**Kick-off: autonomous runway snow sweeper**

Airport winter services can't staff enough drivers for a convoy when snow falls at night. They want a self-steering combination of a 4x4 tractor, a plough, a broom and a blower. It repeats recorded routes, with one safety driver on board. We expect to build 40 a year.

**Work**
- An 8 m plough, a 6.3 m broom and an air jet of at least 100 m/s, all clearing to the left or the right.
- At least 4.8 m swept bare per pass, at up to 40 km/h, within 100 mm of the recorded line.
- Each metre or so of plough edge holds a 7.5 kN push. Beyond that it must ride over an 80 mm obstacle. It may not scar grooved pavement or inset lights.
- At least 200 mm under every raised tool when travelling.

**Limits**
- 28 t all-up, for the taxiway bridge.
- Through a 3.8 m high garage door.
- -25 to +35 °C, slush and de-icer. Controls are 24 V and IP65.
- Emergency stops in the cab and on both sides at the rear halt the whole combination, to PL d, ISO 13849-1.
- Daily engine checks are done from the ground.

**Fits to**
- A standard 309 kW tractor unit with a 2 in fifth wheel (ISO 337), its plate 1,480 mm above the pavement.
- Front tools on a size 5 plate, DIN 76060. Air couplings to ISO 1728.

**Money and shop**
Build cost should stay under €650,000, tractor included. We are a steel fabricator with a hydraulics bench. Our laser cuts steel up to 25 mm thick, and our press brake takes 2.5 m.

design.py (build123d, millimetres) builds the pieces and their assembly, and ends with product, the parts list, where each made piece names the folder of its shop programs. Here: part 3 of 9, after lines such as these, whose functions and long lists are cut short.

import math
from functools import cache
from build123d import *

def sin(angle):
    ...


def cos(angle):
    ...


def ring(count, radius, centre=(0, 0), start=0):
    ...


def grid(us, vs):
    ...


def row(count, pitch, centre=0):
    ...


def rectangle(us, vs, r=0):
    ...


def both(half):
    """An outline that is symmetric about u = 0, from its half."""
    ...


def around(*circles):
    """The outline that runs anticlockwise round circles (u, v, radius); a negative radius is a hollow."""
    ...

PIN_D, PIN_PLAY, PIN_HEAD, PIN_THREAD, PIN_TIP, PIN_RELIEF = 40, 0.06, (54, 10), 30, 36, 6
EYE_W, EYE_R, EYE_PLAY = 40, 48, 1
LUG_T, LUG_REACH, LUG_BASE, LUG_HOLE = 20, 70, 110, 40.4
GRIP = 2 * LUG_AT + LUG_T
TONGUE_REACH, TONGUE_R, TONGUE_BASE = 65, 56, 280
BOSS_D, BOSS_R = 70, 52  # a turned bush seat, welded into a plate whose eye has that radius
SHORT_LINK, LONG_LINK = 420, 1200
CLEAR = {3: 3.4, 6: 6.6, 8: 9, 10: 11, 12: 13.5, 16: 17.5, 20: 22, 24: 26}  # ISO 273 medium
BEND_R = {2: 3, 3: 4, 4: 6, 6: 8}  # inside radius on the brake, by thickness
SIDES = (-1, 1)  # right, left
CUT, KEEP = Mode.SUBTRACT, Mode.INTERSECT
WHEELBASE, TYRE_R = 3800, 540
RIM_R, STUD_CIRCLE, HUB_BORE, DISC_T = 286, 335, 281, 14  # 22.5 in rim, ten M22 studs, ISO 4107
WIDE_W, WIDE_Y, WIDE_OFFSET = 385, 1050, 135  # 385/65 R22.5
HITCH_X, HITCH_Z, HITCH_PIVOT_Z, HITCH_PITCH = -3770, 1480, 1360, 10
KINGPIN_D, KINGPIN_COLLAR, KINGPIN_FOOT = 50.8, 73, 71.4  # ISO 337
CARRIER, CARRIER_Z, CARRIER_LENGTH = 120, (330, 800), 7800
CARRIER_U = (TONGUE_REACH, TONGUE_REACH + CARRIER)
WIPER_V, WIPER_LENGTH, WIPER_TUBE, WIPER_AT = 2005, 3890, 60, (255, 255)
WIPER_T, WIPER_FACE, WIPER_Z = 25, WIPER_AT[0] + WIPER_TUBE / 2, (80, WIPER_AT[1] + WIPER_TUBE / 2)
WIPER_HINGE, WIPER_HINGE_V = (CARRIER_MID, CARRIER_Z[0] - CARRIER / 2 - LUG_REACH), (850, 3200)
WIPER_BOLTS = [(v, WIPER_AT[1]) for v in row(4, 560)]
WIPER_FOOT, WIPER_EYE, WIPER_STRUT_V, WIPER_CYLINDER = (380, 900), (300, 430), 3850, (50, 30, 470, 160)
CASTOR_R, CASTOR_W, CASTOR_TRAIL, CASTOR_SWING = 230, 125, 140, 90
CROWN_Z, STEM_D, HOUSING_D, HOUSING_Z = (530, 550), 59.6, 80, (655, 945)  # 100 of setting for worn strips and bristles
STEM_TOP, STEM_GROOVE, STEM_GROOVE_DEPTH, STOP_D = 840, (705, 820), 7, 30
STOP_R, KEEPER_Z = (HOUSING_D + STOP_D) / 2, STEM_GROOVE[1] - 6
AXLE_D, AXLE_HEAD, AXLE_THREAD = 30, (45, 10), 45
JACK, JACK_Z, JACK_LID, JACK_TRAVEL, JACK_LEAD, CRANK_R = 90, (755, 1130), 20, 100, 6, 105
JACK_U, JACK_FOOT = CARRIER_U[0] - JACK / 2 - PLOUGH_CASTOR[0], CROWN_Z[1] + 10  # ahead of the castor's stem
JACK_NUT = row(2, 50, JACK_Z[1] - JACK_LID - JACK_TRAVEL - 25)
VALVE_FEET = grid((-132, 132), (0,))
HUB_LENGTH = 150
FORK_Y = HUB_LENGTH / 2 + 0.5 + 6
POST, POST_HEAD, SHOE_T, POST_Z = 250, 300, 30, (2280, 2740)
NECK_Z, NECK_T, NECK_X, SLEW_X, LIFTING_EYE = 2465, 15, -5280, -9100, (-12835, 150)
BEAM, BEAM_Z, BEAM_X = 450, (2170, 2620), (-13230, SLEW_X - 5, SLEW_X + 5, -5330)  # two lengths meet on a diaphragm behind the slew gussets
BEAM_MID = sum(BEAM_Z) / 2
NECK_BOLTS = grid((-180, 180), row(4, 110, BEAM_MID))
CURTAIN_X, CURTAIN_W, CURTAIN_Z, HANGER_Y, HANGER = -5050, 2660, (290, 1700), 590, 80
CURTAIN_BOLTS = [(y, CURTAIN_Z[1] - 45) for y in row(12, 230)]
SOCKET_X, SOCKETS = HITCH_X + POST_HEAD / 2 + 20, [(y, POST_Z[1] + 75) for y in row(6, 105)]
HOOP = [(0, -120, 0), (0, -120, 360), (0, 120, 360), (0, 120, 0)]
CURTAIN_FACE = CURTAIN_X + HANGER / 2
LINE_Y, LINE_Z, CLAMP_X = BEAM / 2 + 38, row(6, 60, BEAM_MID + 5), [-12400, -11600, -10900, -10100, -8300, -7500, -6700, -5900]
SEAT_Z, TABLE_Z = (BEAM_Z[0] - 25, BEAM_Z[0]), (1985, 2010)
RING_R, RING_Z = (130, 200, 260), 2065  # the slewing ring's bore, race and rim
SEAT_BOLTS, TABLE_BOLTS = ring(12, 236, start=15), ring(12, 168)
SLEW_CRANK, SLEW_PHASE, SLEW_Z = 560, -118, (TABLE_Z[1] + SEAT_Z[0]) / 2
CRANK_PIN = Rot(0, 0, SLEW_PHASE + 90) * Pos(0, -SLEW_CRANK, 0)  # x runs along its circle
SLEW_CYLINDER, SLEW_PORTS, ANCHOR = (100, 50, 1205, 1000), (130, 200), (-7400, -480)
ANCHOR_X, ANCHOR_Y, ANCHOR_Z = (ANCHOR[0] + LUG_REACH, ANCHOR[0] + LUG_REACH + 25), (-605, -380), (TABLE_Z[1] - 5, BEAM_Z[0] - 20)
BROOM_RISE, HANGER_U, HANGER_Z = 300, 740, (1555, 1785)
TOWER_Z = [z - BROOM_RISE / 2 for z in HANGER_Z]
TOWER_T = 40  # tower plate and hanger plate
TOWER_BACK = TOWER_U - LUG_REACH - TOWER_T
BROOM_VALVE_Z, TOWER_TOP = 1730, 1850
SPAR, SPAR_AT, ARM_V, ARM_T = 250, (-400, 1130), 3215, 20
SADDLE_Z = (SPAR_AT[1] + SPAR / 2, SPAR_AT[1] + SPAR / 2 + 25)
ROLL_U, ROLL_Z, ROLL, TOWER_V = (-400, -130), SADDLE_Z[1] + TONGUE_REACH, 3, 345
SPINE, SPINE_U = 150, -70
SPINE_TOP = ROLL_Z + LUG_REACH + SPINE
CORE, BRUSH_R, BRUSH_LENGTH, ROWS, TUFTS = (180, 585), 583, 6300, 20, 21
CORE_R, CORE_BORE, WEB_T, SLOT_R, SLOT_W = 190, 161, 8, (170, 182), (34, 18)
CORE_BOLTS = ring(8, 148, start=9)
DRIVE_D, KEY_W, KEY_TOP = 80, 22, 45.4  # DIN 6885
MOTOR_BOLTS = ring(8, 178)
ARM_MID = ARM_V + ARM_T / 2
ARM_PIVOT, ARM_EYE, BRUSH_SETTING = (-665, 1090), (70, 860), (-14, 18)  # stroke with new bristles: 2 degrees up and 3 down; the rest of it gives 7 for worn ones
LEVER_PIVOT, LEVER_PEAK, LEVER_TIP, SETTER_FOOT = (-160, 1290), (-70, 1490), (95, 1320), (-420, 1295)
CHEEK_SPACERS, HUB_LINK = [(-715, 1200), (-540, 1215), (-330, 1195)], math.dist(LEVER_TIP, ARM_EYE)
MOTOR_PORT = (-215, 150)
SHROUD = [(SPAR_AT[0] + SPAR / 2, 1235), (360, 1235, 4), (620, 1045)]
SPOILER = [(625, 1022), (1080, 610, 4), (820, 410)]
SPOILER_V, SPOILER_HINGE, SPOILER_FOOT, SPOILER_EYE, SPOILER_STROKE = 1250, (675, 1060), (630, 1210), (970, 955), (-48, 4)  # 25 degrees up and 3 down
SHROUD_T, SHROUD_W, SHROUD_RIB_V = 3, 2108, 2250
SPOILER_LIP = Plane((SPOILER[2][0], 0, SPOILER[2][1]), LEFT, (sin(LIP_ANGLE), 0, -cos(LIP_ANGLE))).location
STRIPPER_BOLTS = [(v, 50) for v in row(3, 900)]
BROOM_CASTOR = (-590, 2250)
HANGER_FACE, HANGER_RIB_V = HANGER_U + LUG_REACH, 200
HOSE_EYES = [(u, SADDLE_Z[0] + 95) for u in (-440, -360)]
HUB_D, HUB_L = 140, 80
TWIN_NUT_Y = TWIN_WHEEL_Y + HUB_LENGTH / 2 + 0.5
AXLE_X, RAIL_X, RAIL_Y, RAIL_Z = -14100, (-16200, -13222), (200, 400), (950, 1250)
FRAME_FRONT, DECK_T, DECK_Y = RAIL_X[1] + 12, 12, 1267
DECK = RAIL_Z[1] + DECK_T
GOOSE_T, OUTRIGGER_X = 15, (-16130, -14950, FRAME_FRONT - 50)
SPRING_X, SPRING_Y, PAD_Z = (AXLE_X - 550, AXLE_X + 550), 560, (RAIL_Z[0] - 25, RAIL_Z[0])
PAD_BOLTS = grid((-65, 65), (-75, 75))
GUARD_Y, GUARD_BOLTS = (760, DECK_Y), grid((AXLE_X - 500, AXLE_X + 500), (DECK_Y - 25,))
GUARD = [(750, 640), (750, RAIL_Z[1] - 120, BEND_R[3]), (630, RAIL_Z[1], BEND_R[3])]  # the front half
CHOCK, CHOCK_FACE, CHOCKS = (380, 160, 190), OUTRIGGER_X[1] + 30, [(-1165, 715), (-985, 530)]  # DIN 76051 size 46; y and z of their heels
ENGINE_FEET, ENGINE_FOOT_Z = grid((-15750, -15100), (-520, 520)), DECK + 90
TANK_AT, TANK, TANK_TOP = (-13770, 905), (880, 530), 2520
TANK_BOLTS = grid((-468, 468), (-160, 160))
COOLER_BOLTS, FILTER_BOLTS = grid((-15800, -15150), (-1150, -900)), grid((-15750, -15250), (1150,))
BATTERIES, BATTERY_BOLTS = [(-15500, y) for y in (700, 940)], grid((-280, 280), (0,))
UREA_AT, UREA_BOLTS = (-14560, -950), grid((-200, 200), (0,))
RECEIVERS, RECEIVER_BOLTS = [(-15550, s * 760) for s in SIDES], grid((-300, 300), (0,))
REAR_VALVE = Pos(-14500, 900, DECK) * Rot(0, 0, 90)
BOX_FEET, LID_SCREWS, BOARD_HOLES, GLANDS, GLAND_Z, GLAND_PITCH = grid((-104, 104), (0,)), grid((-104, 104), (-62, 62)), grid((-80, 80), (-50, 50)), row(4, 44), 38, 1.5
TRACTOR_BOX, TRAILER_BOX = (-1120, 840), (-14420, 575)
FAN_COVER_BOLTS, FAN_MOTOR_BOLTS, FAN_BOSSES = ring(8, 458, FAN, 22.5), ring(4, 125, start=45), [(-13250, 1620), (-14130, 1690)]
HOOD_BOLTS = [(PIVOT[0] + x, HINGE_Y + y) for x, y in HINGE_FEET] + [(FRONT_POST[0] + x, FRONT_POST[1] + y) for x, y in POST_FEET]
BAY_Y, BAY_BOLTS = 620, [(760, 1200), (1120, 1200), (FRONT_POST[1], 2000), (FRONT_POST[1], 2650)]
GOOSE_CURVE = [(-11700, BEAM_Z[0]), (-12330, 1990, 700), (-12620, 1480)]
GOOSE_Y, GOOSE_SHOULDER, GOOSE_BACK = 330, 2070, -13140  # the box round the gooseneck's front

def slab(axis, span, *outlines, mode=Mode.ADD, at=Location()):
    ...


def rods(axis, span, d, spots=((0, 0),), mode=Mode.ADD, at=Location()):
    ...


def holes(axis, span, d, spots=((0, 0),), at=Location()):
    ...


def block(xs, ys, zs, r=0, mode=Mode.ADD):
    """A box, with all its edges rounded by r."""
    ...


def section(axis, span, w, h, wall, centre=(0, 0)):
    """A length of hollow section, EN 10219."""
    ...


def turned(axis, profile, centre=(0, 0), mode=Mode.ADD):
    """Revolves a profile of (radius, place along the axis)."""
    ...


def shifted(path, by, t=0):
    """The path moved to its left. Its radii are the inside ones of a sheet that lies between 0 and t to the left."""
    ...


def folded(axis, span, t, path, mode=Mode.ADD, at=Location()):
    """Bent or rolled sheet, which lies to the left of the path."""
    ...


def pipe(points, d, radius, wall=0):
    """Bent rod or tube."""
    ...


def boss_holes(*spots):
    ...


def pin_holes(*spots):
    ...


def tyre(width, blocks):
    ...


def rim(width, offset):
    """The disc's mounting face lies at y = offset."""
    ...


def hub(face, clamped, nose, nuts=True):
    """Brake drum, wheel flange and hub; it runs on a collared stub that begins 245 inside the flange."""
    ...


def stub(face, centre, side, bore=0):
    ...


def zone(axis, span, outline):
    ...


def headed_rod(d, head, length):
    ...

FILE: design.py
@cache
def make_strip_arm():
    with BuildPart() as p:
        slab("y", row(2, LUG_T), around((*WIPER_HINGE, BOSS_R), (272, 205, 8), (272, 262, 8)))
        slab("y", row(2, LUG_T), rectangle(*(row(2, WIPER_TUBE, c) for c in WIPER_AT)), mode=CUT)
        boss_holes(WIPER_HINGE)
    return p.part


@cache
def make_strip_lever():
    with BuildPart() as p:
        slab("y", row(2, LUG_T), around(*((u, WIPER_Z[1], 0) for u in row(2, 50, WIPER_AT[0])), (*WIPER_EYE, 42)))
        pin_holes(WIPER_EYE)
    return p.part


@cache
def make_strut_plate():
    with BuildPart() as p:
        slab("y", row(2, LUG_T), around(*((CARRIER_U[1], z, 0) for z in row(2, -100, CARRIER_Z[1])), (350, 750, -100), (*WIPER_FOOT, 42)))
        pin_holes(WIPER_FOOT)
    return p.part


@cache
def make_finishing_strip():
    span = (WIPER_FACE, WIPER_FACE + WIPER_T)
    with BuildPart() as p:
        slab("x", span, rectangle(row(2, WIPER_LENGTH / 2 - 4), WIPER_Z))
        holes("x", span, CLEAR[8] + 1, WIPER_BOLTS)
    return p.part


@cache
def make_strip_clamp():
    span = (WIPER_FACE + WIPER_T, WIPER_FACE + WIPER_T + 6)
    with BuildPart() as p:
        slab("x", span, rectangle(row(2, WIPER_LENGTH / 2 - 20), row(2, 50, WIPER_AT[1]), 6))
        holes("x", span, CLEAR[8] + 1, WIPER_BOLTS)
    return p.part


# ---------------------------------------------------------------- castors


@cache
def make_castor_housing():
    with BuildPart() as p:
        rods("z", HOUSING_Z, HOUSING_D)
        holes("z", HOUSING_Z, 60)
        holes("x", (-HOUSING_D, 0), 10, [(0, KEEPER_Z)])
    return p.part


@cache
def make_castor_cap():
    """The bolt in it bears on the stem and sets the height, and a nut locks the bolt."""
    with BuildPart() as p:
        rods("z", (HOUSING_Z[1], HOUSING_Z[1] + 20), HOUSING_D - 8)
        holes("z", (HOUSING_Z[1], HOUSING_Z[1] + 20), 20)
    return p.part


@cache
def make_castor_stop():
    with BuildPart() as p:
        rods("z", (CROWN_Z[0] + 2, HOUSING_Z[0] + 70), STOP_D, [(STOP_R, 0)])
    return p.part


@cache
def make_castor_stem():
    """A screw in its groove keeps it in the housing when the tool is lifted."""
    r, (low, high) = STEM_D / 2, STEM_GROOVE
    with BuildPart() as p:
        turned("z", [(0, CROWN_Z[1]), (r, CROWN_Z[1]), (r, low), (r - STEM_GROOVE_DEPTH, low), (r - STEM_GROOVE_DEPTH, high), (r, high), (r, STEM_TOP - 1), (r - 1, STEM_TOP), (0, STEM_TOP)])
    return p.part


@cache
def make_castor_crown():
    """The stop runs in its slot, so that the wheel keeps clear of the tool. The tools are lifted for reversing."""
    reach = CASTOR_SWING - math.degrees(0.5 / STOP_R)
    with BuildPart() as p:
        slab("z", CROWN_Z, rectangle((-110, 92), row(2, 184), 30))
        with BuildSketch(Plane.XY.offset(CROWN_Z[0])):
            SlotArc(Edge.make_circle(STOP_R, start_angle=-reach, end_angle=reach), STOP_D + 1)
        extrude(amount=CROWN_Z[1] - CROWN_Z[0], mode=CUT)
    return p.part


def castor_leg(t):
    with BuildPart() as p:
        slab("y", row(2, t), [(-100, CROWN_Z[0]), (30, CROWN_Z[0]), (25 - CASTOR_TRAIL, CASTOR_R - 45, 35), (-55 - CASTOR_TRAIL, CASTOR_R - 20, 35)])
        holes("y", row(2, t), AXLE_D + 0.4, [(-CASTOR_TRAIL, CASTOR_R)])
    return p.part


@cache
def make_fork_leg():
    return castor_leg(12)


@cache
def make_fork_axle():
    return headed_rod(AXLE_D, AXLE_HEAD, 2 * FORK_Y + 12 + PIN_TIP)


@cache
def make_jack_column():
    lid = JACK_Z[1] - JACK_LID
    with BuildPart() as p:
        slab("z", JACK_Z, rectangle(row(2, JACK), row(2, JACK), 10))
        rods("z", (JACK_Z[1], JACK_Z[1] + 15), 64)
        slab("z", (JACK_Z[0], lid), rectangle(row(2, HOUSING_D + 0.4), row(2, HOUSING_D + 0.4), 6), mode=CUT)
        turned("z", [(0, lid), (15.05, lid), (15.05, lid + 9.9), (25.5, lid + 9.9), (25.5, lid + 20.1), (15.05, lid + 20.1), (15.05, lid + 40), (0, lid + 40)], mode=CUT)
    return p.part


@cache
def make_jack_leg():
    with BuildPart() as p:
        slab("z", (JACK_FOOT, JACK_NUT[1]), rectangle(row(2, HOUSING_D), row(2, HOUSING_D), 10))
        slab("z", (JACK_FOOT, JACK_NUT[0]), rectangle(row(2, HOUSING_D - 16), row(2, HOUSING_D - 16), 6), mode=CUT)
        holes("z", JACK_NUT, 30.2)
    return p.part


@cache
def make_jack_crank():
    """The spindle with its thrust collar, its end stop and the hand crank."""
    arm = JACK_Z[1] + 22
    with BuildPart() as p:
        rods("z", (JACK_NUT[0], arm), 30)
        rods("z", (JACK_NUT[0] - 12, JACK_NUT[0]), 44)
        rods("z", (JACK_Z[1] - JACK_LID + 10, JACK_Z[1] - JACK_LID + 20), 50)
        slab("z", (arm, arm + 14), around((0, 0, 24), (-CRANK_R, 0, 14)))
        turned("z", [(0, arm + 14), (9, arm + 14), (15, arm + 90, 10), (0, arm + 90)], (-CRANK_R, 0))
    return p.part


@cache
def make_jack_gusset():
    """Ties the column to the carrier; hoses and cables pass under it."""
    back, face, top = CARRIER_U[0] - JACK + 15, CARRIER_U[0], CARRIER_Z[1] + CARRIER / 2
    with BuildPart() as p:
        slab("y", row(2, 10), [(back, JACK_Z[0] + 5, 10), (face, JACK_Z[0] + 5), (face, top + 26, 5), (face + 53, top + 26, 8), (face + 53, top), (face + 100, top), (face + 100, top + 15), (face - 5, top + 150, 10), (back, top + 150, 10)])
    return p.part


@cache
def make_plough_castor_arm():
    """Two of them carry the castor's housing on the foot of the jack."""
    front, top = JACK_U + HOUSING_D / 2 - 5, JACK_Z[0] - JACK_TRAVEL - 5
    with BuildPart() as p:
        slab("y", row(2, 10), [(-50, JACK_FOOT, 10), (front, JACK_FOOT, 10), (front, top, 10), (JACK_U - JACK / 2 - 6, top, 5), (JACK_U - JACK / 2 - 6, STEM_TOP - 5, 10), (-50, STEM_TOP - 35, 10)])
    return p.part


@cache
def make_stem_housing():
    span = (CROWN_Z[1] + 10, STEM_TOP)
    with BuildPart() as p:
        rods("z", span, HOUSING_D)
        holes("z", span, 60)
        holes("x", (-HOUSING_D, 0), 10, [(0, KEEPER_Z)])
    return p.part


@cache
def make_stem_cap():
    """The stem's greased end bears on it."""
    with BuildPart() as p:
        rods("z", (STEM_TOP, STEM_TOP + 15), HOUSING_D - 8)
    return p.part


def castor_rim():
    half = HUB_LENGTH / 2
    with BuildPart() as p:
        turned("y", [(AXLE_D / 2 + 0.05, -half), (30, -half), (36, -20), (95, -12), (104, -52), (118, -52), (118, -44), (108, -44), (108, 44), (118, 44), (118, 52), (104, 52), (95, 12), (36, 20), (30, half), (AXLE_D / 2 + 0.05, half)])
    return p.part


@cache
def make_castor_tyre():
    half = CASTOR_W / 2
    with BuildPart() as p:
        turned("y", [(108, -44), (120, -44), (150, -half), (CASTOR_R - 30, -half), (CASTOR_R - 9, 9 - half), (CASTOR_R, 30 - half), (CASTOR_R, -14), (CASTOR_R - 7, -10), (CASTOR_R, -6), (CASTOR_R, 6), (CASTOR_R - 7, 10), (CASTOR_R, 14), (CASTOR_R, half - 30), (CASTOR_R - 9, half - 9), (CASTOR_R - 30, half), (150, half), (120, 44), (108, 44)])
    return p.part


@cache
def make_red_castor_rim():
    return castor_rim()


# ---------------------------------------------------------------- neck and beam


def make_shoe_plate():
    with BuildPart() as p:
        slab("z", (HITCH_Z, HITCH_Z + SHOE_T), rectangle(row(2, 660, HITCH_X), row(2, 660), 40))
        holes("z", (HITCH_Z, HITCH_Z + SHOE_T), KINGPIN_COLLAR + 2, [(HITCH_X, 0)])
    return p.part


def make_kingpin():
    collar, neck, foot = KINGPIN_COLLAR / 2, KINGPIN_D / 2, KINGPIN_FOOT / 2
    with BuildPart() as p:
        turned("z", [(0, SHOE_T + 20), (60, SHOE_T + 20), (60, SHOE_T), (collar, SHOE_T), (collar, -35), (neck, -35), (neck, -70), (foot, -70), (foot, -81), (foot - 3, -84), (0, -84)])
    return p.part


def make_neck_post():
    with BuildPart() as p:
        section("z", (HITCH_Z + SHOE_T, POST_Z[0]), POST, POST, 12, (HITCH_X, 0))
    return p.part


@cache
def make_post_gusset():
    with BuildPart() as p:
        slab("y", row(2, 15), [(POST / 2, 0), (315, 0), (315, 20), (POST / 2 + 20, 140), (POST / 2, 140)])
    return p.part


@cache
def make_post_cap():
    with BuildPart() as p:
        slab("z", (0, 20), rectangle(row(2, POST_HEAD + 40, HITCH_X), row(2, POST_HEAD + 40), 20))
    return p.part


def make_post_head():
    with BuildPart() as p:
        section("z", (POST_Z[0] + 20, POST_Z[1] - 20), POST_HEAD, POST_HEAD, 12, (HITCH_X, 0))
    return p.part


def make_neck_tube():
    with BuildPart() as p:
        section("x", (-4560, HITCH_X - POST_HEAD / 2), POST, POST, 12, (0, NECK_Z))
    return p.part


@cache
def make_neck_cheek():
    span = row(2, NECK_T)
    with BuildPart() as p:
        slab("y", span, [(NECK_X, 2130), (-4620, 2170, 300), (-4330, 2290, 100), (-4120, 2360, 20), (-4120, 2580, 20), (-4300, 2650, 100), (-4550, 2790, 120), (-4800, 2660, 200), (NECK_X, 2670)])
        slab("y", span, [(-5150, 2440, 25), (-4800, 2340, 700), (-4500, 2460, 30), (-4750, 2550, 500)], mode=CUT)
        holes("y", span, 50, [(-4550, 2710)])
    return p.part


def make_neck_floor():
    with BuildPart() as p:
        folded("y", row(2, POST), 12, [(NECK_X + 3, 2160), (-4480, NECK_Z - POST / 2 - 12)])
    return p.part


def make_neck_roof():
    with BuildPart() as p:
        slab("z", (NECK_Z + POST / 2, NECK_Z + POST / 2 + 12), rectangle((NECK_X, -4460), row(2, POST)))
    return p.part


def make_neck_flange():
    span = (NECK_X - 20, NECK_X)
    with BuildPart() as p:
        slab("x", span, rectangle(row(2, BEAM + 20), (2115, 2690), 20))
        holes("x", span, CLEAR[24], NECK_BOLTS)
        holes("x", span, 160, [(0, BEAM_MID)])
    return p.part


def make_socket_panel():
    """Two air couplings, the brake and lighting plugs, the data line and the stop line."""
    with BuildPart() as p:
        slab("x", (SOCKET_X - 12, SOCKET_X), rectangle(row(2, 660), (POST_Z[1], POST_Z[1] + 140), 12))
        holes("x", (SOCKET_X - 12, SOCKET_X), 20, SOCKETS)
    return p.part


def coupling():
    with BuildPart() as p:
        turned("z", [(0, -12), (10, -12), (10, 0), (30, 0), (30, 50, 8), (18, 70), (14, 150), (0, 150)])
    return p.part


@cache
def make_trailer_plug():
    return coupling()


def make_supply_coupling():
    return coupling()


def make_brake_coupling():
    return coupling()


def make_line_hoop():
    with BuildPart() as p:
        pipe(HOOP, 25, 100, 3)
    return p.part


@cache
def make_curtain_arm():
    with BuildPart() as p:
        section("y", (POST / 2 + NECK_T, HANGER_Y - HANGER / 2), HANGER, HANGER, 5, (0, 2225))
    return p.part


@cache
def make_curtain_hanger():
    with BuildPart() as p:
        section("z", (CURTAIN_Z[1], 2280), HANGER, HANGER, 5)
    return p.part


def make_curtain_rail():
    with BuildPart() as p:
        section("y", row(2, CURTAIN_W), HANGER, 100, 10, (CURTAIN_X, CURTAIN_Z[1] - 50))
        holes("x", (CURTAIN_X, CURTAIN_X + HANGER), 10, CURTAIN_BOLTS)
    return p.part


def make_snow_curtain():
    with BuildPart() as p:
        slab("x", (CURTAIN_FACE, CURTAIN_FACE + 10), rectangle(row(2, CURTAIN_W), CURTAIN_Z, 15))
        holes("x", (CURTAIN_FACE, CURTAIN_FACE + 10), CLEAR[10], CURTAIN_BOLTS)
    return p.part


def make_curtain_strip():
    span = (CURTAIN_FACE + 10, CURTAIN_FACE + 16)
    with BuildPart() as p:
        slab("x", span, rectangle(row(2, CURTAIN_W), (CURTAIN_Z[1] - 90, CURTAIN_Z[1]), 10))
        holes("x", span, CLEAR[10], CURTAIN_BOLTS)
    return p.part


def make_front_beam():
    with BuildPart() as p:
        section("x", BEAM_X[2:], BEAM, BEAM, 12, (0, BEAM_MID))
    return p.part


def make_rear_beam():
    with BuildPart() as p:
        section("x", BEAM_X[:2], BEAM, BEAM, 12, (0, BEAM_MID))
    return p.part


def make_diaphragm():
    with BuildPart() as p:
        slab("x", BEAM_X[1:3], rectangle(row(2, BEAM), BEAM_Z, 24))
        holes("x", BEAM_X[1:3], 240, [(0, BEAM_MID)])
    return p.part


def make_beam_nose():
    span = (BEAM_X[3], NECK_X - 20)
    with BuildPart() as p:
        slab("x", span, both([(BEAM / 2 + 10, 2115, 20), (BEAM / 2 + 10, 2690, 20), (0, 2790, 150)]))
        holes("x", span, 24, NECK_BOLTS)
        holes("x", span, 160, [(0, BEAM_MID)])
    return p.part


def make_beam_tail():
    span = (BEAM_X[0] - 20, BEAM_X[0])
    with BuildPart() as p:
        slab("x", span, rectangle(row(2, BEAM), BEAM_Z, 24))
    return p.part


@cache
def make_lifting_eye():
    with BuildPart() as p:
        slab("y", row(2, 20), around((-150, 0, 0), (150, 0, 0), (0, 70, 55)))
        holes("y", row(2, 20), 50, [(0, 70)])
    return p.part


@cache
def make_pipe_clamp():
    with BuildPart() as p:
        slab("x", row(2, 12), [(BEAM / 2, BEAM_Z[0] + 40), (BEAM / 2 + 75, BEAM_Z[0] + 40, 20), (BEAM / 2 + 75, BEAM_Z[1] - 30, 20), (BEAM / 2, BEAM_Z[1] - 30)])
        holes("x", row(2, 12), 50, [(LINE_Y, z) for z in LINE_Z])
    return p.part


# ---------------------------------------------------------------- broom suspension


def make_slew_seat():
    with BuildPart() as p:
        rods("z", SEAT_Z, 900)
        holes("z", SEAT_Z, 16, SEAT_BOLTS)
    return p.part


@cache
def make_seat_gusset():
    with BuildPart() as p:
        slab("x", row(2, 15), [(BEAM / 2, SEAT_Z[1]), (440, SEAT_Z[1]), (440, SEAT_Z[1] + 30), (BEAM / 2 + 20, BEAM_Z[1] - 25), (BEAM / 2, BEAM_Z[1] - 25)])
        slab("x", row(2, 15), rectangle((BEAM / 2 + 15, BEAM / 2 + 62), (LINE_Z[0] - 24, LINE_Z[2] + 24), 22), mode=CUT)
    return p.part


def race(play):
    middle = (RING_Z + SEAT_Z[0]) / 2
    return [(RING_R[1] + play, middle - 15), (RING_R[1] + 15 + play, middle), (RING_R[1] + play, middle + 15)]


@cache
def make_slew_case():
    with BuildPart() as p:
        turned("z", [(RING_R[2], RING_Z), (RING_R[1] + 0.1, RING_Z), *race(0.1), (RING_R[1] + 0.1, SEAT_Z[0]), (RING_R[2], SEAT_Z[0])])
        holes("z", (RING_Z, SEAT_Z[0]), CLEAR[16], SEAT_BOLTS)
    return p.part


@cache
def make_slew_ring():
    with BuildPart() as p:
        turned("z", [(RING_R[0], TABLE_Z[1]), (RING_R[1], TABLE_Z[1]), *race(0), (RING_R[1], SEAT_Z[0] - 10), (RING_R[0], SEAT_Z[0] - 10)])
        holes("z", (TABLE_Z[1], TABLE_Z[1] + 45), 20, TABLE_BOLTS)
    return p.part


@cache
def make_anchor_plate():
    """Roof and floor of the box under the beam in which the slewing cylinder's rod is pinned."""
    with BuildPart() as p:
        slab("z", (0, 20), [(-8000, 200, 20), (-8000, -BEAM / 2, 20), (-7760, ANCHOR_Y[0] - 10, 20), (ANCHOR_X[1], ANCHOR_Y[0] - 10), (ANCHOR_X[1], ANCHOR_Y[1] + 10, 20), (-7800, 200, 20)])
        holes("z", (0, 20), 80, [ANCHOR])
    return p.part


@cache
def make_anchor_end():
    with BuildPart() as p:
        slab("x", ANCHOR_X, rectangle(ANCHOR_Y, ANCHOR_Z))
    return p.part


@cache
def make_anchor_side():
    with BuildPart() as p:
        slab("y", (ANCHOR_Y[0] - 10, ANCHOR_Y[0]), rectangle((-7745, ANCHOR_X[1]), ANCHOR_Z))
    return p.part


@cache
def make_anchor_web():
    with BuildPart() as p:
        folded("z", ANCHOR_Z, 12, [(ANCHOR_X[1] - 15, ANCHOR_Y[1] + 15), (-7805, 190)])
    return p.part


@cache
def make_crank_post():
    with BuildPart() as p:
        section("z", (TABLE_Z[1], SLEW_Z + GRIP / 2 + 8), 80, 140, 12, (-LUG_REACH - 40, 0))
    return p.part


def make_turntable():
    with BuildPart() as p:
        slab("z", TABLE_Z, [(-365, -365, 364), (HANGER_FACE + 60, -365, 30), (HANGER_FACE + 190, -240, 30), (HANGER_FACE + 190, 240, 30), (HANGER_FACE + 60, 365, 30), (-365, 365, 364)])
        slab("z", TABLE_Z, [(-160, 330), (-160, -80, 30), (70, -80, 80), (420, 520)], at=CRANK_PIN)
        holes("z", TABLE_Z, CLEAR[20], TABLE_BOLTS)
        holes("z", TABLE_Z, 2 * RING_R[0])
        holes("z", TABLE_Z, PIN_HEAD[0] + 6, at=CRANK_PIN)
    return p.part

def make_hanger_plate():
    span = (HANGER_FACE, HANGER_FACE + TOWER_T)
    with BuildPart() as p:
        slab("x", span, both([(TOWER_V, HANGER_Z[0] - 70, 25), (360, TABLE_Z[0] - 130, 100), (360, TABLE_Z[0])]))
        slab("x", span, rectangle(row(2, 320), (HANGER_Z[0] + 130, HANGER_Z[1] + 60), 40), mode=CUT)
    return p.part


@cache
def make_hanger_rib():
    with BuildPart() as p:
        slab("y", row(2, 15), [(HANGER_FACE + TOWER_T, HANGER_Z[0] - 50), (HANGER_FACE + TOWER_T + 30, HANGER_Z[0] - 50), (HANGER_FACE + 175, TABLE_Z[0] - 30), (HANGER_FACE + 175, TABLE_Z[0]), (HANGER_FACE + TOWER_T, TABLE_Z[0])])
    return p.part


@cache
def make_table_rib():
    with BuildPart() as p:
        slab("y", row(2, 12), [(100, TABLE_Z[0]), (100, TABLE_Z[0] - 25), (HANGER_FACE, TABLE_Z[0] - 125), (HANGER_FACE, TABLE_Z[0])])
    return p.part


def make_tower_plate():
    """Its lower corners meet the saddle at the ends of the roll."""
    low = ROLL_Z - (TONGUE_REACH - TOWER_V * sin(ROLL)) / cos(ROLL)
    span = (TOWER_BACK, TOWER_BACK + TOWER_T)
    with BuildPart() as p:
        slab("x", span, both([(TOWER_V, low), (TOWER_V, TOWER_Z[1] + 70, 25), (205, TOWER_TOP, 25)]))
        slab("x", span, rectangle(row(2, 100), (SPINE_TOP + 15, SPINE_TOP + 85), 25), mode=CUT)
        holes("x", span, 10, moved(VALVE_FEET, (0, BROOM_VALVE_Z)))
    return p.part


def make_spine():
    with BuildPart() as p:
        section("x", (TOWER_BACK + TOWER_T, SPINE_U), SPINE, SPINE, 10, (0, SPINE_TOP - SPINE / 2))
    return p.part


@cache
def make_valve_guard():
    """One on each side of the broom's valve block, with a slot for the hoses."""
    back = TOWER_BACK - 160
    with BuildPart() as p:
        slab("y", row(2, 8), [(back, TOWER_TOP, 30), (back, TOWER_TOP - 240, 30), (TOWER_BACK, TOWER_TOP - 330), (TOWER_BACK, TOWER_TOP)])
        slab("y", row(2, 8), rectangle((back + 30, back + 75), row(2, 150, BROOM_VALVE_Z + 10), 20), mode=CUT)
    return p.part


def lift_arm(below, above, windows):
    """A plate from the tower's eye to the hanger's, hollowed underneath where the lifted hood comes up."""
    with BuildPart() as p:
        slab("y", row(2, LUG_T), around((0, 0, BOSS_R), *below, (LONG_LINK, 0, BOSS_R), *above))
        slab("y", row(2, LUG_T), *(around(*window) for window in windows), mode=CUT)
        boss_holes((0, 0), (LONG_LINK, 0))
    return p.part


@cache
def make_lower_lift_arm():
    return lift_arm([(420, 45, 120), (820, -430, -400)], [(780, -55, 190), (230, -25, 150)], [((210, 40, 26), (400, 35, 34)), ((720, 52, 32), (900, 42, 22))])


@cache
def make_upper_lift_arm():
    return lift_arm([(700, -640, -600)], [(860, -55, 160)], [((760, 28, 26), (960, 22, 22))])


@cache
def make_saddle():
    half = [(TOWER_BACK - 15, TOWER_V + 30, 20), (SPAR_AT[0] + SPAR / 2 - 15, TOWER_V + 30, 20), (ROLL_U[1] + 35, 170, 20)]
    with BuildPart() as p:
        slab("z", SADDLE_Z, half + [(u, -v, r) for u, v, r in half[::-1]])
    return p.part


# ---------------------------------------------------------------- broom


@cache
def make_spar():
    """Half the carrier's length."""
    with BuildPart() as p:
        section("y", (0, ARM_MID - GRIP / 2), SPAR, SPAR, 8)
    return p.part


def cheek(*below):
    """Arm, lever and cylinder are pinned between an inner and an outer cheek."""
    with BuildPart() as p:
        slab("y", row(2, LUG_T), around((-690, 1075, 62), *below, (*LEVER_PIVOT, 45), (-325, 1335, -52), (*SETTER_FOOT, 45), (-735, 1215, 20)))
        pin_holes(ARM_PIVOT, LEVER_PIVOT, SETTER_FOOT)
    return p.part


@cache
def make_inner_cheek():
    return cheek((SPAR_AT[0] + SPAR / 2, SPAR_AT[1] - SPAR / 2 - 10, 10))


@cache
def make_outer_cheek():
    return cheek((-640, 1075, 58), (-530, 1120, -40), (-140, 1180, 20))


@cache
def make_cheek_spacer():
    with BuildPart() as p:
        rods("z", row(2, EYE_W + 2 * EYE_PLAY), 50)
        holes("z", row(2, EYE_W + 2 * EYE_PLAY), 34)
    return p.part


@cache
def make_broom_arm():
    span = row(2, ARM_T)
    with BuildPart() as p:
        slab("y", span, around((*ARM_PIVOT, 60), (20, 700, 85)), around((*ARM_EYE, BOSS_R), (60, 700, 100)))
        rods("y", span, 430, [CORE])
        boss_holes(ARM_PIVOT, ARM_EYE)
        holes("y", span, 200.6, [CORE])
        holes("y", span, 16, moved(MOTOR_BOLTS, CORE))
    return p.part


@cache
def make_arm_rib():
    with BuildPart() as p:
        slab("z", row(2, 12), [(150, 0), (720, 0), (670, 45, 20), (200, 45, 20)])
    return p.part


@cache
def make_peak_lever():
    """Hollowed behind its peak for the cylinder's fork."""
    with BuildPart() as p:
        slab("y", row(2, LUG_T), around((*LEVER_PIVOT, BOSS_R), (*LEVER_TIP, BOSS_R), (*LEVER_PEAK, BOSS_R), (-230, 1440, -100)))
        boss_holes(LEVER_PIVOT, LEVER_TIP, LEVER_PEAK)
    return p.part


@cache
def make_hub_link():
    with BuildPart() as p:
        slab("z", row(2, LUG_T), around((0, 0, 38), (HUB_LINK / 2, -327, -300), (HUB_LINK, 0, 38), (HUB_LINK / 2, 327, -300)))
        holes("z", row(2, LUG_T), LUG_HOLE, [(0, 0), (HUB_LINK, 0)])
    return p.part


@cache
def make_shroud():
    with BuildPart() as p:
        folded("y", row(2, SHROUD_W), SHROUD_T, SHROUD)
    return p.part


def on_sheet(path, height):
    """The outline of a rib that stands on the hood or the spoiler."""
    return shifted(path, SHROUD_T, SHROUD_T) + shifted(path, SHROUD_T + height, SHROUD_T)[::-1]


@cache
def make_shroud_rib():
    with BuildPart() as p:
        slab("y", row(2, 8), on_sheet(SHROUD, 25))
    return p.part


@cache
def make_hinge_rib():
    """A pair holds the spoiler's hinge and the foot of its cylinder."""
    with BuildPart() as p:
        slab("y", row(2, LUG_T), on_sheet(SHROUD, 52))
        slab("y", row(2, LUG_T), [(SPAR_AT[0] - 100, SADDLE_Z[0]), (0, SADDLE_Z[0]), (0, SHROUD[0][1] + SHROUD_T + 52), (SPAR_AT[0] - 100, SHROUD[0][1] + SHROUD_T + 52, 20)])
        slab("y", row(2, LUG_T), around((400, 1260, 30), (600, 1090, 15), (*SPOILER_HINGE, 42), (665, 1140, -28), (*SPOILER_FOOT, 45), (480, 1250, 40)))
        pin_holes(SPOILER_HINGE, SPOILER_FOOT)
    return p.part


@cache
def make_shroud_end():
    with BuildPart() as p:
        slab("y", row(2, 6), [(SHROUD[0][0], 1245), (365, 1245, 60), (630, 1052), (610, 1032), (500, 1020, 15), (330, 1150, 500), (SHROUD[0][0], 1150)])
    return p.part


@cache
def make_spoiler():
    with BuildPart() as p:
        folded("y", row(2, SHROUD_W), SHROUD_T, SPOILER)
        holes("z", (-1, SHROUD_T + 1), CLEAR[10], STRIPPER_BOLTS, SPOILER_LIP)
    return p.part


@cache
def make_spoiler_bracket():
    """An upright for the cylinder, on a rail that runs up the spoiler to its hinge."""
    rail = on_sheet([SPOILER[0], SPOILER[1][:2]], 45)
    with BuildPart() as p:
        slab("y", row(2, LUG_T), rail)
        slab("y", row(2, LUG_T), around((870, 830, 0), (1095, 630, 0), (*SPOILER_EYE, BOSS_R)))
        rods("y", row(2, LUG_T), 2 * BOSS_R, [SPOILER_HINGE])
        boss_holes(SPOILER_HINGE, SPOILER_EYE)
    return p.part


@cache
def make_spoiler_end():
    with BuildPart() as p:
        slab("y", row(2, 6), [(624, 1028), (790, 885, 10), (875, 930, 10), (940, 760, 10), (1100, 612, 10), (790, 365, 15), (770, 620, 300), (600, 860, 40)])
    return p.part


@cache
def make_hose_stand():
    with BuildPart() as p:
        slab("y", row(2, 10), [(-510, SADDLE_Z[0]), (-290, SADDLE_Z[0]), (-290, SADDLE_Z[0] + 150, 30), (-510, SADDLE_Z[0] + 150, 30)])
        holes("y", row(2, 10), 50, HOSE_EYES)
    return p.part


@cache
def make_stripper():
    with BuildPart() as p:
        slab("z", (SHROUD_T, SHROUD_T + 10), rectangle(row(2, SHROUD_W - 10), (-70, 120), 8))
        holes("z", (SHROUD_T, SHROUD_T + 10), CLEAR[10], STRIPPER_BOLTS)
    return p.part


@cache
def make_stripper_bar():
    span = (SHROUD_T + 10, SHROUD_T + 15)
    with BuildPart() as p:
        slab("z", span, rectangle(row(2, SHROUD_W - 30), (20, 80), 8))
        holes("z", span, CLEAR[10], STRIPPER_BOLTS)
    return p.part


@cache
def make_core_half():
    """An extrusion with twenty T-slots and eight screw ports."""
    span, (wide, mouth) = (WEB_T / 2, BRUSH_LENGTH / 2), SLOT_W
    with BuildPart() as p:
        rods("y", span, 2 * CORE_R)
        holes("y", span, 2 * CORE_BORE)
        rods("y", span, 36, CORE_BOLTS)
        fillet([e for e in p.edges().filter_by(Axis.Y) if abs(math.hypot(e.center().X, e.center().Z) - CORE_BORE) < 0.01 and abs(e.center().Z) > 1], 5)
        for k in range(ROWS):
            slab("y", span, both([(wide / 2, SLOT_R[0]), (wide / 2, SLOT_R[1]), (mouth / 2, SLOT_R[1]), (mouth / 2, CORE_R + 1)]), mode=CUT, at=Rot(0, 360 * k / ROWS, 0))
        holes("y", span, 10.2, CORE_BOLTS)
        holes("y", (span[1] - 30, span[1]), 12, CORE_BOLTS)
    return p.part


def make_core_web():
    """The two halves are welded to it, and the cassettes stop on it."""
    with BuildPart() as p:
        rods("y", row(2, WEB_T), 2 * CORE_R + 30)
        holes("y", row(2, WEB_T), 200)
    return p.part


@cache
def make_cassette():
    span, (wide, mouth) = row(2, (BRUSH_LENGTH - WEB_T) / 2 - 0.6), SLOT_W
    with BuildPart() as p:
        slab("y", span, both([(wide / 2 - 0.3, SLOT_R[0] + 0.3), (wide / 2 - 0.3, SLOT_R[1] - 0.3), (mouth / 2 - 0.3, SLOT_R[1] - 0.3), (mouth / 2 - 0.3, CORE_R + 0.5), (22, CORE_R + 0.5), (22, 215)]))
        tuft = zone("y", (-80, 80), both([(17, 215), (52, BRUSH_R)])) & zone("x", (-60, 60), both([(55, 215), (70, BRUSH_R)]))
        add([Pos(0, v, 0) * tuft for v in row(TUFTS, BRUSH_LENGTH / 2 / TUFTS)])
    return p.part


@cache
def make_core_disc():
    span = (BRUSH_LENGTH / 2, BRUSH_LENGTH / 2 + 15)
    with BuildPart() as p:
        rods("y", span, 420)
        holes("y", span, HUB_D + 0.4)
        holes("y", span, CLEAR[12], CORE_BOLTS)
    return p.part


@cache
def make_drive_hub():
    """The same hub drives the core and the impeller."""
    with BuildPart() as p:
        turned("z", [(DRIVE_D / 2 + 1, 0), (HUB_D / 2 - 1, 0), (HUB_D / 2, 1), (HUB_D / 2, HUB_L - 1), (HUB_D / 2 - 1, HUB_L), (DRIVE_D / 2 + 1, HUB_L), (DRIVE_D / 2, HUB_L - 1), (DRIVE_D / 2, 1)])
        block((0, KEY_TOP), row(2, KEY_W), (0, HUB_L), mode=CUT)
    return p.part


def keyed_shaft(span):
    """With a collar that runs in the motor's case."""
    turned("z", [(0, span[0]), (DRIVE_D / 2 - 1, span[0]), (DRIVE_D / 2 - 0.02, span[0] + 1), (DRIVE_D / 2 - 0.02, span[0] + HUB_L), (48, span[0] + HUB_L), (48, span[1] - 30), (70, span[1] - 30), (70, span[1]), (0, span[1])])
    block((30, KEY_TOP - 0.3), row(2, KEY_W - 0.05), (span[0] + 5, span[0] + HUB_L - 5))


def shaft_room(start, end):
    turned("z", [(0, start), (48.05, start), (48.05, end - 30.1), (70.5, end - 30.1), (70.5, end + 0.1), (0, end + 0.1)], mode=CUT)


@cache
def make_broom_motor():
    with BuildPart() as p:
        rods("z", (-ARM_T, 0), 200)
        rods("z", (0, 20), 400)
        rods("z", (20, 85), 290)
        slab("z", (85, 215), ring(8, 200, start=22.5))
        chamfer(p.edges().group_by(Axis.Z)[-1], 20)
        rods("x", (MOTOR_PORT[0], 0), 52, [(y, MOTOR_PORT[1]) for y in (-35, 35)])
        holes("z", (0, 20), CLEAR[16], MOTOR_BOLTS)
        shaft_room(-ARM_T, 120)
    return p.part


@cache
def make_broom_shaft():
    with BuildPart() as p:
        keyed_shaft((-ARM_T - 5 - HUB_L, 120))
    return p.part


@cache
def make_broom_castor_arm():
    back, under = SPAR_AT[0] - SPAR / 2, SPAR_AT[1] - SPAR / 2
    with BuildPart() as p:
        slab("y", row(2, 10), [(BROOM_CASTOR[0] - 50, HOUSING_Z[0] + 15, 15), (BROOM_CASTOR[0] + 50, HOUSING_Z[0] + 15, 15), (back + 110, under), (back, under), (back, under + 210), (back - 25, under + 210, 10), (back - 25, HOUSING_Z[1] - 15, 20), (BROOM_CASTOR[0] - 50, HOUSING_Z[1] - 15, 15)])
    return p.part


@cache
def make_twin_leg():
    return castor_leg(20)


@cache
def make_twin_axle():
    with BuildPart() as p:
        rods("z", row(2, 2 * (TWIN_NUT_Y + PIN_TIP)), AXLE_D)
    return p.part


@cache
def make_castor_rim():
    return castor_rim()


# ---------------------------------------------------------------- rear frame


@cache
def make_goose_plate():
    """Two of them carry the beam down to the rails, and the fan hangs between them."""
    tail = BEAM_X[0] - 20
    with BuildPart() as p:
        slab("y", row(2, GOOSE_T), [*GOOSE_CURVE, (FRAME_FRONT, 1480, 120), (FRAME_FRONT, RAIL_Z[0] + 30), (-14400, RAIL_Z[0] + 30), (-14400, 1500), (-14200, 1750, 60), (-13410, 1750, 330), (-13410, BEAM_Z[1] - 30, 60), (tail, BEAM_Z[1] - 30), (tail, BEAM_Z[0])])
        holes("y", row(2, GOOSE_T), CLEAR[16], FAN_BOSSES)
    return p.part


@cache
def make_goose_flange():
    """The box's curved front."""
    with BuildPart() as p:
        folded("y", row(2, 2 * GOOSE_Y + 30), 8, [(GOOSE_CURVE[0][0] - 35, GOOSE_CURVE[0][1] - 10), *GOOSE_CURVE[1:]])
    return p.part


@cache
def make_goose_cheek():
    with BuildPart() as p:
        slab("y", row(2, 6), [*GOOSE_CURVE, (GOOSE_BACK, GOOSE_CURVE[2][1], 30), (GOOSE_BACK, BEAM_Z[0])])
        slab("y", row(2, 6), rectangle((GOOSE_BACK, GOOSE_CURVE[0][0]), (GOOSE_SHOULDER, BEAM_Z[0])), mode=CUT)
    return p.part


@cache
def make_goose_shoulder():
    """Laps the cheek's top edge and slopes in to the gooseneck."""
    with BuildPart() as p:
        folded("x", row(2, 940), 6, [(RAIL_Y[0], BEAM_Z[0] - 8), (GOOSE_Y, GOOSE_SHOULDER + 10, BEND_R[6]), (GOOSE_Y, GOOSE_SHOULDER - 40)])
    return p.part


@cache
def make_goose_brace():
    with BuildPart() as p:
        folded("x", (0, 530), 6, [(0, 70), (55, 45, BEND_R[6]), (55, -45, BEND_R[6]), (0, -70)])
    return p.part


@cache
def make_rail():
    with BuildPart() as p:
        section("x", RAIL_X, RAIL_Y[1] - RAIL_Y[0], RAIL_Z[1] - RAIL_Z[0], 10, (0, sum(RAIL_Z) / 2))
    return p.part


@cache
def make_rail_cap():
    with BuildPart() as p:
        slab("x", (RAIL_X[1], FRAME_FRONT), rectangle(row(2, RAIL_Y[1] - RAIL_Y[0]), RAIL_Z, 20))
    return p.part


@cache
def make_crossmember():
    with BuildPart() as p:
        section("y", row(2, 2 * RAIL_Y[0]), 150, 150, 10, (0, RAIL_Z[0] + 100))
    return p.part


@cache
def make_outrigger():
    with BuildPart() as p:
        section("y", (RAIL_Y[1], DECK_Y), 100, 100, 6, (0, RAIL_Z[1] - 50))
    return p.part


@cache
def make_front_outrigger():
    with BuildPart() as p:
        section("y", (RAIL_Y[1], DECK_Y), 100, 100, 8, (0, RAIL_Z[1] - 50))
        holes("x", (0, 50), 8, BAY_BOLTS[:2])
    return p.part


@cache
def make_spring_stub():
    with BuildPart() as p:
        section("y", (RAIL_Y[1], 700), 200, RAIL_Z[1] - RAIL_Z[0], 10, (0, sum(RAIL_Z) / 2))
    return p.part


@cache
def make_spring_pad():
    with BuildPart() as p:
        slab("z", PAD_Z, rectangle(row(2, 190), row(2, 220), 15))
        holes("z", PAD_Z, 16, PAD_BOLTS)
    return p.part


def make_tail_plate():
    span = (RAIL_X[0] - 10, RAIL_X[0])
    with BuildPart() as p:
        slab("x", span, rectangle(row(2, 2 * DECK_Y), (590, RAIL_Z[1]), 20))
        holes("x", span, 10, [(s * 1080, 1050) for s in SIDES])
    return p.part


@cache
def make_tail_cheek():
    with BuildPart() as p:
        slab("y", row(2, 8), [(RAIL_X[0], 600), (-15900, 600, 20), (-15900, 850, 60), (OUTRIGGER_X[0] + 50, RAIL_Z[1] - 100), (RAIL_X[0], RAIL_Z[1] - 100)])
    return p.part


@cache
def make_tail_step():
    """A tread in the corner between the tail plate and its cheek."""
    with BuildPart() as p:
        folded("y", row(2, 300), 4, [(0, 0), (270, 0, BEND_R[4]), (270, -35)])
    return p.part


@cache
def make_tail_rib():
    with BuildPart() as p:
        slab("y", row(2, 8), [(RAIL_X[0], 600), (RAIL_X[0] + 50, 600, 10), (RAIL_X[0] + 420, RAIL_Z[0] - 30), (RAIL_X[0] + 420, RAIL_Z[0]), (RAIL_X[0], RAIL_Z[0])])
    return p.part


@cache
def make_tail_lamp():
    with BuildPart() as p:
        rods("z", (-10, 0), 10)
        block((-70, 70), (-150, 150), (0, 60), 12)
    return p.part


@cache
def make_outrigger_cap():
    with BuildPart() as p:
        slab("z", (0, 10), rectangle(row(2, 100), row(2, 100), 12))
        holes("z", (0, 10), 10)
    return p.part


@cache
def make_marker_lamp():
    with BuildPart() as p:
        rods("z", (-10, 0), 10)
        block(row(2, 60), row(2, 96), (0, 24), 6)
    return p.part


def moved(spots, to):
    return [(to[0] + x, to[1] + y) for x, y in spots]


def deck(side, tapped, plain):
    """Tapped for what stands on it, with plain holes for what is bolted from below."""
    span = (RAIL_Z[1], DECK)
    with BuildPart() as p:
        slab("z", span, rectangle((RAIL_X[0], FRAME_FRONT), (side * RAIL_Y[0], side * DECK_Y), 20))
        holes("z", span, 12, [s for s in ENGINE_FEET if s[1] * side > 0] + [(x, side * y) for x, y in HOOD_BOLTS])
        holes("z", span, 10, tapped + moved(TANK_BOLTS, (TANK_AT[0], side * TANK_AT[1])) + moved(RECEIVER_BOLTS, RECEIVERS[side > 0]))
        holes("z", span, 8, [(x, side * y) for x, y in GUARD_BOLTS])
        if plain:
            holes("z", span, CLEAR[8], plain)
    return p.part


def make_right_deck():
    return deck(-1, COOLER_BOLTS + moved(UREA_BOLTS, UREA_AT), [])


def make_left_deck():
    valve = [tuple((REAR_VALVE * Pos(*s)).position)[:2] for s in VALVE_FEET]
    return deck(1, FILTER_BOLTS + valve + [s for b in BATTERIES for s in moved(BATTERY_BOLTS, b)], moved(BOX_FEET, TRAILER_BOX))


def make_trailer_axle():
    with BuildPart() as p:
        rods("y", row(2, 2 * (WIDE_Y + WIDE_OFFSET - 270)), 146, [(0, TYRE_R)])
        for s in SIDES:
            y = s * SPRING_Y
            stub(WIDE_Y + WIDE_OFFSET, (0, TYRE_R), s)
            slab("y", row(2, 90, y), both([(100, 600), (580, 740), (580, PAD_Z[0] - 10), (520, PAD_Z[0] - 10), (520, 780), (100, 720)]))
            rods("x", (-360, -50), 190, [(s * 330, 500)])
            for x in row(2, SPRING_X[1] - SPRING_X[0]):
                slab("z", (PAD_Z[0] - 20, PAD_Z[0]), rectangle(row(2, 190, x), row(2, 220, y), 15))
                holes("z", (PAD_Z[0] - 20, PAD_Z[0]), CLEAR[16], moved(PAD_BOLTS, (x, y)))
    return p.part


@cache
def make_trailer_hub():
    with BuildPart() as p:
        hub(WIDE_Y + WIDE_OFFSET, DISC_T, 70, False)
    return p.part


@cache
def make_trailer_rim():
    return rim(WIDE_W, WIDE_OFFSET)


@cache
def make_trailer_tyre():
    return tyre(WIDE_W, 0)


@cache
def make_trailer_mudguard():
    top = RAIL_Z[1]
    with BuildPart() as p:
        folded("y", GUARD_Y, 3, both(GUARD))
        holes("z", (top - 3, top), CLEAR[8], moved(GUARD_BOLTS, (-AXLE_X, 0)))
        for s in SIDES:
            holes("x", (s * 740, s * 760), 26, grid(row(7, 66, sum(GUARD_Y) / 2), row(6, 66, 880)))
    return p.part


@cache
def make_mudguard_rim():
    with BuildPart() as p:
        slab("y", (DECK_Y, DECK_Y + 3), shifted(both(GUARD), 0, 3) + shifted([corner[:2] for corner in both(GUARD)], 75)[::-1])
    return p.part


@cache
def make_wheel_chock():
    """Stands on its heel, with its sole toward +x."""
    length, wide, high = CHOCK
    with BuildPart() as p:
        slab("y", row(2, wide), [(0, 0), (0, length), (-18, length), (-70, 220, 420), (-high, 125, 12), (-high, 85, 12), (-105, 0)])
        slab("y", row(2, wide - 30), [(0, 20), (0, 290), (-50, 190), (-150, 105), (-90, 20)], mode=CUT)
    return p.part


@cache
def make_chock_board():
    (y0, z0), (y1, z1) = CHOCKS
    with BuildPart() as p:
        slab("x", (CHOCK_FACE, CHOCK_FACE + 6), [(y0 - 90, RAIL_Z[1] - 100), (y0 - 90, z0 - 15, 10), (y1 - 90, z0 - 15, 10), (y1 - 90, z1 - 15, 10), (y1 + 90, z1 - 15, 10), (y1 + 90, RAIL_Z[1] - 100)])
    return p.part


@cache
def make_chock_shelf():
    """The chock's heel stands in it."""
    half = CHOCK[1] / 2 + 4
    with BuildPart() as p:
        folded("x", (18 - CHOCK[2], 0), 3, [(half, 50), (half, 0, BEND_R[3]), (-half, 0, BEND_R[3]), (-half, 50)])
    return p.part


@cache
def make_chock_lip():
    with BuildPart() as p:
        slab("x", (-CHOCK[2] + 15, -CHOCK[2] + 18), rectangle(row(2, CHOCK[1] + 14), (-3, 50), 4))
    return p.part


@cache
def make_air_receiver():
    with BuildPart() as p:
        turned("x", [(0, -260), (70, -260), (125, -232), (150, -180), (150, 180), (125, 232), (70, 260), (0, 260)], (0, -175))
        block((-330, 330), (-30, 30), (-10, 0))
        block((-180, 180), (-20, 20), (-40, -5))
        holes("z", (-10, 0), CLEAR[10], RECEIVER_BOLTS)
    return p.part


# ---------------------------------------------------------------- power pack


@cache
def make_engine_mount():
    with BuildPart() as p:
        turned("z", [(0, -12), (6, -12), (6, 0), (65, 0), (65, 12), (55, 45), (65, 78), (65, 90), (8, 90), (8, 62), (0, 62)])
    return p.part
